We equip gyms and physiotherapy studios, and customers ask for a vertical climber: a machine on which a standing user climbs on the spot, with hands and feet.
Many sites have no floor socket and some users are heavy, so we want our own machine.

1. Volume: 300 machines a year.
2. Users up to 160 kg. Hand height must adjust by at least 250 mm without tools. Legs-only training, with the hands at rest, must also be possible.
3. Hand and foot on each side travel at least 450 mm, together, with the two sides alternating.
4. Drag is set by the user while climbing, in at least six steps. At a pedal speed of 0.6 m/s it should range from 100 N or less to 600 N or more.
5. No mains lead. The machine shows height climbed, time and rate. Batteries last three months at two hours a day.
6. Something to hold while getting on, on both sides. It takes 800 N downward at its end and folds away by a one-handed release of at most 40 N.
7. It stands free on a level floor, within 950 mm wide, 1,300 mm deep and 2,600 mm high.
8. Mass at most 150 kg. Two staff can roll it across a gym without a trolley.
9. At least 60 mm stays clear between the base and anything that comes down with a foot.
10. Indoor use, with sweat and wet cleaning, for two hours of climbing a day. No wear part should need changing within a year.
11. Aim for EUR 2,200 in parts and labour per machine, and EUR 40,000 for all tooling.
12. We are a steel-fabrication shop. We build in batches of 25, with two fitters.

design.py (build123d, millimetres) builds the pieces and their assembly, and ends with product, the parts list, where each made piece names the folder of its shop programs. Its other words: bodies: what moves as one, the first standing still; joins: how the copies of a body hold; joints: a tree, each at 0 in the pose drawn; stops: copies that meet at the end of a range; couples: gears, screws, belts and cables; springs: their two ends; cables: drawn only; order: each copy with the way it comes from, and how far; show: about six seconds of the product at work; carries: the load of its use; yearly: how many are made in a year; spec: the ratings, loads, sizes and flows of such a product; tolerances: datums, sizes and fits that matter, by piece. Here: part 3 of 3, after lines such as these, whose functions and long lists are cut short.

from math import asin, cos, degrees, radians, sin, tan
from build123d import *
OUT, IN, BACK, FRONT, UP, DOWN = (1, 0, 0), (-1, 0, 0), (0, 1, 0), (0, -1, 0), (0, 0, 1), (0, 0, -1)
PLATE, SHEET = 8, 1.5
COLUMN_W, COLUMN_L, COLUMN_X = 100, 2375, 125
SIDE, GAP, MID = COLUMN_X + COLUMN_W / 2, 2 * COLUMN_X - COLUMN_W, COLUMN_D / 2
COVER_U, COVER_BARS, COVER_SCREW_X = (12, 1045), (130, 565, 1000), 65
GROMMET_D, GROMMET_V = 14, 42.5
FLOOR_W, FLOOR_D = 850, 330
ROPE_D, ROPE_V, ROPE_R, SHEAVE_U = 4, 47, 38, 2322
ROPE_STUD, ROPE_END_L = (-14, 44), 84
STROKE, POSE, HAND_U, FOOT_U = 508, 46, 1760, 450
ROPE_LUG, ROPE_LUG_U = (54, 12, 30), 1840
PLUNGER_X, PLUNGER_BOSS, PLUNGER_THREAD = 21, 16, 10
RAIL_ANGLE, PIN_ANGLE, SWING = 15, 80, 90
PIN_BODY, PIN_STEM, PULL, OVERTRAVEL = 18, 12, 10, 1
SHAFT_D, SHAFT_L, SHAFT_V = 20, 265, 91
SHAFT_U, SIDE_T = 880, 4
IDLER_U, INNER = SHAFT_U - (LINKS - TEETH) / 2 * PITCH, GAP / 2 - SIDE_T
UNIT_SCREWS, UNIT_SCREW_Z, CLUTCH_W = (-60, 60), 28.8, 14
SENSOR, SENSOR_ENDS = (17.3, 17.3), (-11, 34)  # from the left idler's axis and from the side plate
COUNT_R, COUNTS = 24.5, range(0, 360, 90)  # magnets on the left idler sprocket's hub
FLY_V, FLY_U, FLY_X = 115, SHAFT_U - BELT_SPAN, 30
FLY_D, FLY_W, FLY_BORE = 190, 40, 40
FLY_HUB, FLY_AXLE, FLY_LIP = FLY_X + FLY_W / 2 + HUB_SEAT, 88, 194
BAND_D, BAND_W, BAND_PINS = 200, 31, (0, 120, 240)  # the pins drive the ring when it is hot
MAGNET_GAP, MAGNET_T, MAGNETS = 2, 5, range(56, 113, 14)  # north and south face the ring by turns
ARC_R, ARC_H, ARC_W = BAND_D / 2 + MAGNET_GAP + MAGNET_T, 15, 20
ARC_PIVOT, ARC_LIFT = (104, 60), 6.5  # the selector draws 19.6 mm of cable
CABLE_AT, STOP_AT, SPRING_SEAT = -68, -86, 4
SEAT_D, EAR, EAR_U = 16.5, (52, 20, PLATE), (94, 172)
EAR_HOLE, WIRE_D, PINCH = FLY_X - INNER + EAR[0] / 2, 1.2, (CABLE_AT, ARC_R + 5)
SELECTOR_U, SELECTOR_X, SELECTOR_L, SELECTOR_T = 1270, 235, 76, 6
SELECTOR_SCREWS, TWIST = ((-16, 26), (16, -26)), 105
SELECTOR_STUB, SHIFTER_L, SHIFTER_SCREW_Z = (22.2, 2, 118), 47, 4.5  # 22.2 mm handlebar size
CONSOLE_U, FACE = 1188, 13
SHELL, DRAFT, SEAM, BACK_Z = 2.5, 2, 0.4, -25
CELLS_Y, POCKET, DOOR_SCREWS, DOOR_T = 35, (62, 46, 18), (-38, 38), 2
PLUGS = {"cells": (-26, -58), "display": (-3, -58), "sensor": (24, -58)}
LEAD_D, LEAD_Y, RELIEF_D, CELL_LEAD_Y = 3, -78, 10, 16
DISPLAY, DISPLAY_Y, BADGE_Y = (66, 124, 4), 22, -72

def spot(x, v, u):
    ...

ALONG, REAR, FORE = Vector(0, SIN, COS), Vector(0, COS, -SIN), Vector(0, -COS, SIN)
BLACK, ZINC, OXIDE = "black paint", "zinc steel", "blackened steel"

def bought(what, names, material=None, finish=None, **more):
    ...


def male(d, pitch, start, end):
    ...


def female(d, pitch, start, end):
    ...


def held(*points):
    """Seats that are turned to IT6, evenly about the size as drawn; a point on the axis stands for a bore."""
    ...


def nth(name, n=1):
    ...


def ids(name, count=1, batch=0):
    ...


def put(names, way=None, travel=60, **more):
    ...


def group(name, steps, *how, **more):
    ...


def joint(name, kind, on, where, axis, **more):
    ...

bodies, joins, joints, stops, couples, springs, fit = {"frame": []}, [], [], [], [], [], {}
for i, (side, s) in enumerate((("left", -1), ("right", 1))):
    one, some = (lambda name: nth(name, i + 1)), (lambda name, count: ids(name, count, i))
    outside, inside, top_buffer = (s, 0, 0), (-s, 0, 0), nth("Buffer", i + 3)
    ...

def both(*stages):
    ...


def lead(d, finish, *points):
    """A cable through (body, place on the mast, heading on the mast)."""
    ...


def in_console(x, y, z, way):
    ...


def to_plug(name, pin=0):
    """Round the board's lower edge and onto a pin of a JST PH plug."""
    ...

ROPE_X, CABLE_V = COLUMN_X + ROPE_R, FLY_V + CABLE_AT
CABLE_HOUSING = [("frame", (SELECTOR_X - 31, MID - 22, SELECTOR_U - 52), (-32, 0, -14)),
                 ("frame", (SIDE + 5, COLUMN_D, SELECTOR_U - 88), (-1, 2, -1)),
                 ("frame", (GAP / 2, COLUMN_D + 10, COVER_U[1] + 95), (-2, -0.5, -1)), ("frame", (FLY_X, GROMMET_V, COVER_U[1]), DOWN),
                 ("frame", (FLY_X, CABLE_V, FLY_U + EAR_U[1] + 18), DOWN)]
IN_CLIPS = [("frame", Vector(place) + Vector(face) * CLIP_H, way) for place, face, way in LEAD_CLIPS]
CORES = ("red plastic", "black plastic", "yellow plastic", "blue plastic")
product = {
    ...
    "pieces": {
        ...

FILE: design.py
        **bought("ISO4017 M10x25", "Bearing bolt"), **bought("ISO4017 M10x30", "Pedal bolt", finish=OXIDE),
        **bought("ISO4017 M10x70", "Wheel bolt", finish=OXIDE), **bought("ISO7040 M10", "Wheel nut"), **bought("ISO7040 M6", "Outrigger nut"),
        **bought("ISO4032 M6", "Rope nut, Lock nut"), **bought("ISO4035 M8", "Sensor nut"), **bought("ISO4035 M10", "Inner axle nut"),
        **bought("ISO4032 M10", "Foot nut, Bearing nut, Axle nut", finish=OXIDE), **bought("ISO2338 12x90", "Roller axle", finish=OXIDE),
        **bought("TAPPING 2.9x9.5", "Shell screw, Door screw"), **bought("INSERT M5x8", "Insert"), **bought("DIN6799 8", "Pivot clip"),
        **bought("MAGNET 10x3", "Sensor magnet"), **bought("CELL AA", "Cell"),
        **bought("BEARING 6200", "Sheave bearing inner, Sheave bearing outer"), **bought("BEARING 6001", "Hub bearing inner, Hub bearing outer"),

        **bought("BEARING 6204", "Idler bearing inner, Idler bearing outer"),
        **bought("one-way bearing CSK20P", "One-way bearing inner, One-way bearing outer", "steel"),
        **bought("flange bearing UCFL204", "Flange bearing housing", "cast iron"),
        **bought("flange bearing UCFL204", "Flange bearing inner", "steel", threads=[
            female(6, 1, *[list(Vector(r, 0, UNIT_SCREW_Z).rotate(Axis.Z, a)) for r in (15, 10)])[0] for a in UNIT_SCREWS]),
        **bought("large washer DIN 9021 M5", "Shroud washer", "steel"), **bought("large washer DIN 9021 M8", "End washer", "steel"),
        **bought("large washer DIN 9021 M10", "Sheave washer, Hub washer", "steel"),
        **bought("key DIN 6885 A 6 x 6 x 28", "Pulley key", "steel"), **bought("low key DIN 6885-3 B 6 x 4 x 14", "Clutch key", "steel"),
        **bought("plain bush 25 x 28 x 20", "Rail bush", "bronze"), **bought("spring pin ISO 8752 3 x 20", "Ring pin, Knob pin", "stainless steel"),
        **bought("roller chain ANSI 35, 165 links, three of them connecting links", "Chain", "steel", OXIDE, grams=540),
        **bought("ribbed belt 10 PJ 889", "Belt", "rubber", "black rubber"),
        **bought("swaged M6 stud of the nylon-coated 4 mm wire rope", "Rope end", "steel", threads=male(6, 1, *ROPE_STUD[::-1])),
        **bought("rubber buffer 30 x 25, M8 stud cut to 8", "Buffer", "rubber", "black rubber", threads=male(8, 1.25, 0, -PLATE)),
        **bought("levelling foot 50, M10", "Levelling foot", "steel", "black plastic", threads=male(10, 1.5, 12, 70)),
        **bought("polyurethane wheel 100 x 32 with axle sleeve", "Wheel", "TPU", "#dcc97c plastic"),
        **bought("polyurethane wheel 100 x 32 with axle sleeve", "Wheel sleeve", "steel", OXIDE),
        **bought("spring index plunger M10 x 1, 5 mm pin", "Plunger body", "steel", threads=male(10, 1, 0, -PLUNGER_THREAD)),
        **bought("spring index plunger M10 x 1, 5 mm pin", "Plunger pin", "steel", "black plastic", grams=12),
        **bought("eight-step twist shifter with detent and cable", "Selector body", "PA6-GF30", "#48494b plastic",
                 threads=female(5, 0.8, (16, 0, SHIFTER_SCREW_Z), (11, 0, SHIFTER_SCREW_Z))),
        **bought("eight-step twist shifter with detent and cable", "Selector grip", "PA6-GF30", "black rubber"),
        **bought("cable barrel adjuster M6", "Barrel adjuster", "steel", threads=male(6, 1, 14, -10)),
        **bought("arc magnet N42SH 22 x 20 x 5, for 150 C", "Brake magnet", "NdFeB", "nickel", grams=16),
        **bought("reed switch 10 W in an M8 barrel, with two-core lead", "Reed sensor", "PA6", "black plastic", threads=male(8, 1.25, *SENSOR_ENDS)),
        **bought("LCD module 66 x 124, I2C, 3 V 1 mA", "Display", "glass", "#9b9ba4 plastic"),
        **bought("holder for two AA cells in series, 3 V, with leads", "Cell holder", "ABS", "black plastic"),
        **bought("grip hose 20 x 3, left", "Left grip", "foam", "black rubber"),
        **bought("grip hose 20 x 3, right", "Right grip", "foam", "black rubber"),
        **bought("grip hose 30 x 3", "Rail grip", "foam", "black rubber"),
        **bought("ribbed tube plug 100 x 60", "Column plug", "LDPE", "black plastic"),
        **bought("ribbed tube plug 50 x 25", "Bar plug", "LDPE", "black plastic"),
        **bought("ribbed tube plug 48.3, domed", "Dome plug", "LDPE", "black plastic"),
        **bought("grommet 10 x 14 x 3", "Grommet", "rubber", "black rubber"),
        **bought("strain-relief bush for a 3 mm lead", "Strain relief", "PA6", "black plastic"),
        **bought("self-adhesive cable clip 3 mm", "Lead clip", "PA6", "black plastic"),
    },
    "tolerances": {"Sprocket": held((0, 0, 0)), "Sheave": held((0, 0, 0)), "Flywheel": held((0, 0, 0)),
                   "Brake hub": held((0, 0, 1 - FLY_HUB), (0, 0, FLY_HUB - 1), (FLY_BORE / 2, 0, FLY_X))},
    # Each one-way bearing grips on its own downstroke, so shaft and flywheel turn one way only and coast on; the couples below simply turn them with the left pedal, both ways
    "bodies": bodies | {
        "shaft": ["Drive shaft-1", "Pulley-1", "Pulley key-1", nth("Set screw"), "Sprocket-1", "One-way bearing outer-1",
                  *ids("Bearing set screw", 4),
                  *[n for name in ("Flange bearing inner", "Shaft spacer", "Clutch key", "One-way bearing inner", "End washer", "End screw")
                    for n in ids(name, 2)]],
        "freewheel": ["Sprocket-2", "One-way bearing outer-2"],
        "flywheel": ["Brake hub-1", "Flywheel-1", "Brake ring-1", *ids("Ring pin", 3), *ids("Hub bearing outer", 2)],
        "magnets": ["Magnet arc-1", *ids("Pinch screw", 2), *ids("Brake magnet", len(MAGNETS))],
        "selector": ["Selector grip-1"]},
    "joins": joins + [
        ["Brake ring-1", "Flywheel-1", "press"],  # shrunk on hot, then drilled with the flywheel for its pins
        ["Flywheel-1", "Brake hub-1", "press"], *[[n, "Sprocket-3", "glue"] for n in ids("Sensor magnet", len(COUNTS))],
        ["Selector stub-1", "Selector flange-1", "weld"], ["Grommet-1", "Centre cover-1", "snap"],
        ["Display-1", "Console front-1", "glue"], ["Cell holder-1", "Console back-1", "glue"], ["Strain relief-1", "Console back-1", "snap"],
        ["Hanger pad-1", "Left column-1", "weld"], ["Selector pad-1", "Right column-1", "weld"],
        *[[n, "Side plate-1", "glue"] for n in ids("Lead clip", 3)], ["Lead clip-4", "Shroud bar-2", "glue"],
        *[[n, "Console back-1", "press"] for n in ids("Insert", 4)],  # knurled, and melted in
        *[[n, "Flywheel-1", "press"] for n in ids("Ring pin", 3)],
        *[[n, "Magnet arc-1", "glue"] for n in ids("Brake magnet", len(MAGNETS))]],
    "joints": joints + [
        joint("shaft", "hinge", "frame", spot(0, SHAFT_V, SHAFT_U), OUT),
        joint("freewheel", "hinge", "frame", spot(COLUMN_X, SHAFT_V, SHAFT_U), OUT),  # it rides on the shaft
        joint("flywheel", "hinge", "frame", spot(FLY_X, FLY_V, FLY_U), OUT),
        joint("magnets", "hinge", "frame", spot(FLY_X, FLY_V + ARC_PIVOT[0], FLY_U + ARC_PIVOT[1]), IN, range=[0, ARC_LIFT]),
        joint("selector", "hinge", "frame", spot(SELECTOR_X, MID, SELECTOR_U), OUT, range=[0, TWIST],
              holds_by=["Selector grip-1", "Selector body-1"])],
    "stops": stops + [{"joint": "magnets", "at": 0, "between": ["Magnet arc-1", "Gap screw-1"]}],
    "couples": [
        {"follows": "right", "drive": "left", "ratio": -1, "cable": True}, *couples,
        {"follows": "flywheel", "drive": "shaft", "between": ["Brake hub-1", "Pulley-1"], "belt": "Belt-1"},
        {"follows": "magnets", "drive": "selector", "ratio": ARC_LIFT / TWIST, "cable": True}],
    "springs": springs + [{"copy": "Brake spring-1", "from": ["magnets", spot(FLY_X, CABLE_V, FLY_U + ARC_R + ARC_H - SPRING_SEAT)],
                           "to": ["frame", spot(FLY_X, CABLE_V, FLY_U + EAR_U[1] - PLATE / 2)]}],
    "cables": [
        lead(ROPE_D, "steel", ("left", (-ROPE_X, ROPE_V, ROPE_LUG_U + ROPE_END_L + POSE), UP), ("frame", (-ROPE_X, ROPE_V, SHEAVE_U), UP),
             ("frame", (-COLUMN_X, ROPE_V, SHEAVE_U + ROPE_R), OUT), ("frame", (COLUMN_X, ROPE_V, SHEAVE_U + ROPE_R), OUT),
             ("frame", (ROPE_X, ROPE_V, SHEAVE_U), DOWN), ("right", (ROPE_X, ROPE_V, ROPE_LUG_U + ROPE_END_L - POSE), DOWN)),
        lead(5, "grey plastic", *CABLE_HOUSING),
        lead(WIRE_D, "steel", ("selector", (SELECTOR_X + SHIFTER_L + 1, MID, SELECTOR_U - 16), IN), *CABLE_HOUSING,
             ("magnets", (FLY_X, CABLE_V, FLY_U + ARC_R - 15), DOWN)),
        # The sensor's two cores, in one sheath, end in a two-pin plug; the plugs on the leads are left out
        lead(LEAD_D, "black rubber", ("frame", (-GAP / 2 - SENSOR_ENDS[0], SHAFT_V + SENSOR[0], IDLER_U + SENSOR[1]), OUT),
             *IN_CLIPS, ("frame", (FLY_X - 3, GROMMET_V, COVER_U[1]), UP), in_console(FLY_X, LEAD_Y, BACK_Z, FRONT), *to_plug("sensor")),
        *[lead(1.2, colour, in_console(2 * k - 1, CELL_LEAD_Y + 3, BACK_Z + POCKET[2] - 4, DOWN),
               in_console(2 * k - 1, CELL_LEAD_Y, BACK_Z + POCKET[2], FRONT), in_console(2 * k - 1, 8, -2.5, DOWN),
               in_console(PLUGS["cells"][0] + 2 * k, -60, -6, DOWN), *to_plug("cells", k)) for k, colour in enumerate(CORES[:2])],
        *[lead(1.2, colour, in_console(2 * k - 3, DISPLAY_Y - DISPLAY[1] / 2, FACE - SHELL - 2, DOWN), to_plug("display", k)[-1])
          for k, colour in enumerate(CORES)]],
    "order": [
        put("Floor plate-1"), *fit["left"]["column"], put(["Head bar-1", "Console bar-1", *ids("Cover bar", 3), *ids("Shroud bar", 2)], OUT),
        *fit["right"]["column"], put(ids("Floor rail", 2), BACK), put("Rear bar-1", BACK), put(ids("Brace", 2), BACK), put(ids("Wheel lug", 2), BACK),
        put(ids("Foot sleeve", 2), UP), put("Top bridge-1", ALONG), put(ids("Bridge screw", 4), ALONG), *both("base", "train", "head"),
        *group("drive", [put("Drive shaft-1"), put("Pulley key-1", REAR), put("Pulley-1", IN, 140), put(nth("Set screw"), REAR),
                         *both("clutch")], REAR, 160), *both("chain"),
        *group("gap screw", [put("Gap screw-1"), put("Lock nut-1", ALONG)], -ALONG),
        *group("brake", [put("Brake hub-1"), put("Flywheel-1", OUT), put("Brake ring-1", OUT),
                         *[put(n, REAR.rotate(Axis.X, a)) for n, a in zip(ids("Ring pin", 3), BAND_PINS)],
                         put(["Hub bearing inner-1", "Hub bearing outer-1"], IN), put("Brake axle-1", OUT, 150),
                         put(["Hub bearing inner-2", "Hub bearing outer-2"], OUT),
                         put("Inner axle nut-1", IN), put("Inner axle nut-2", OUT)], REAR - ALONG, 200),
        put("Belt-1", in_place="wound"),  # endless: it is hung round shaft and hub before they go in, and now run onto the grooves
        put(nth("Axle nut"), IN, 20), put(nth("Axle nut", 2), OUT, 20), put("Arc pivot-1", IN), put(nth("Pivot screw"), OUT),
        *group("arc", [put("Magnet arc-1"), put(ids("Brake magnet", len(MAGNETS)), OUT), put("Brake spring-1", ALONG)], IN, 30),
        put("Pivot clip-1", ALONG, 20),
        *group("adjuster", [put("Barrel adjuster-1"), put("Lock nut-2", -ALONG)], ALONG, 30),
        *group("sensor", [put("Reed sensor-1"), put("Sensor nut-2", OUT)], path=[[40, 0, 0], 150 * REAR]),
        put("Sensor nut-1", path=[[-35, 0, 0], 150 * REAR]), put(ids("Lead clip", 3), OUT, 15), put("Lead clip-4", FORE, 20),
        put("Centre cover-1", FORE), put(ids("Cover screw", 6), FORE), put("Grommet-1", ALONG, 20),
        *group("selector mount", [put("Selector flange-1"), put("Selector stub-1", OUT)], OUT), put(ids("Selector screw", 2), OUT),
        put(["Selector body-1", "Selector grip-1"], OUT, 120), put(nth("Set screw", 2), REAR),
        put(nth("Pinch screw"), OUT, 12), put(nth("Pinch screw", 2), IN, 12),
        put("Shroud-1", path=[[0, 220, 0], [0, 0, 100], [0, 600, 0]]), put(ids("Shroud washer", 4), REAR), put(ids("Shroud screw", 4), REAR),
        put("Towel hanger-1", IN), put(ids("Hanger screw", 2), REAR),
        *both("sockets", "handle", "plungers", "pedal", "pivot", "rail"),
        *group("console", [put("Console front-1"), put(["Display-1", "Left keypad-1", "Right keypad-1"], REAR), put("Board-1", REAR),
                           *group("console back", [put("Console back-1"), put(ids("Insert", 4), REAR), put("Cell holder-1", REAR)], REAR),
                           put(ids("Shell screw", 4), REAR), put("Strain relief-1", REAR)], FORE),
        put(ids("Console screw", 4), REAR), put(ids("Cell", 2), REAR), put("Battery door-1", REAR), put(ids("Door screw", 2), REAR)],
    "carries": [{"on": ["Tread-1"], "newtons": 2000}, {"on": ["Rail grip-1"], "newtons": 1000}],
    "spec": {"size": [FLOOR_W, 1140, 2305], "grams": 136000, "volts": 3, "watts": 0.02,
             "work": [{"drive": "left", "by": "foot", "out": "right", "travel": STROKE},
                      {"drive": "selector", "by": "hand", "out": "magnets", "travel": ARC_LIFT}],
             "loads": [{"on": "Left grip-1", "newtons": 800, "way": list(-ALONG)}, {"on": "Rail grip-1", "newtons": 500, "way": IN},
                       {"joint": "shaft", "newton_metres": 62}]},
    "show": [{"move": {"selector": TWIST / 2}, "seconds": 0.5},
             *[{"move": {"left": end * STROKE / 2 - POSE}, "seconds": 1.1} for end in (-1, 1, -1, 1)], {"move": {"left": 0}, "seconds": 0.6},
             {"move": {"right pin": PULL}, "seconds": 0.2}, {"move": {"right rail": -SWING}, "seconds": 0.9},
             {"move": {"right pin": 0}, "seconds": 0.2}],
}
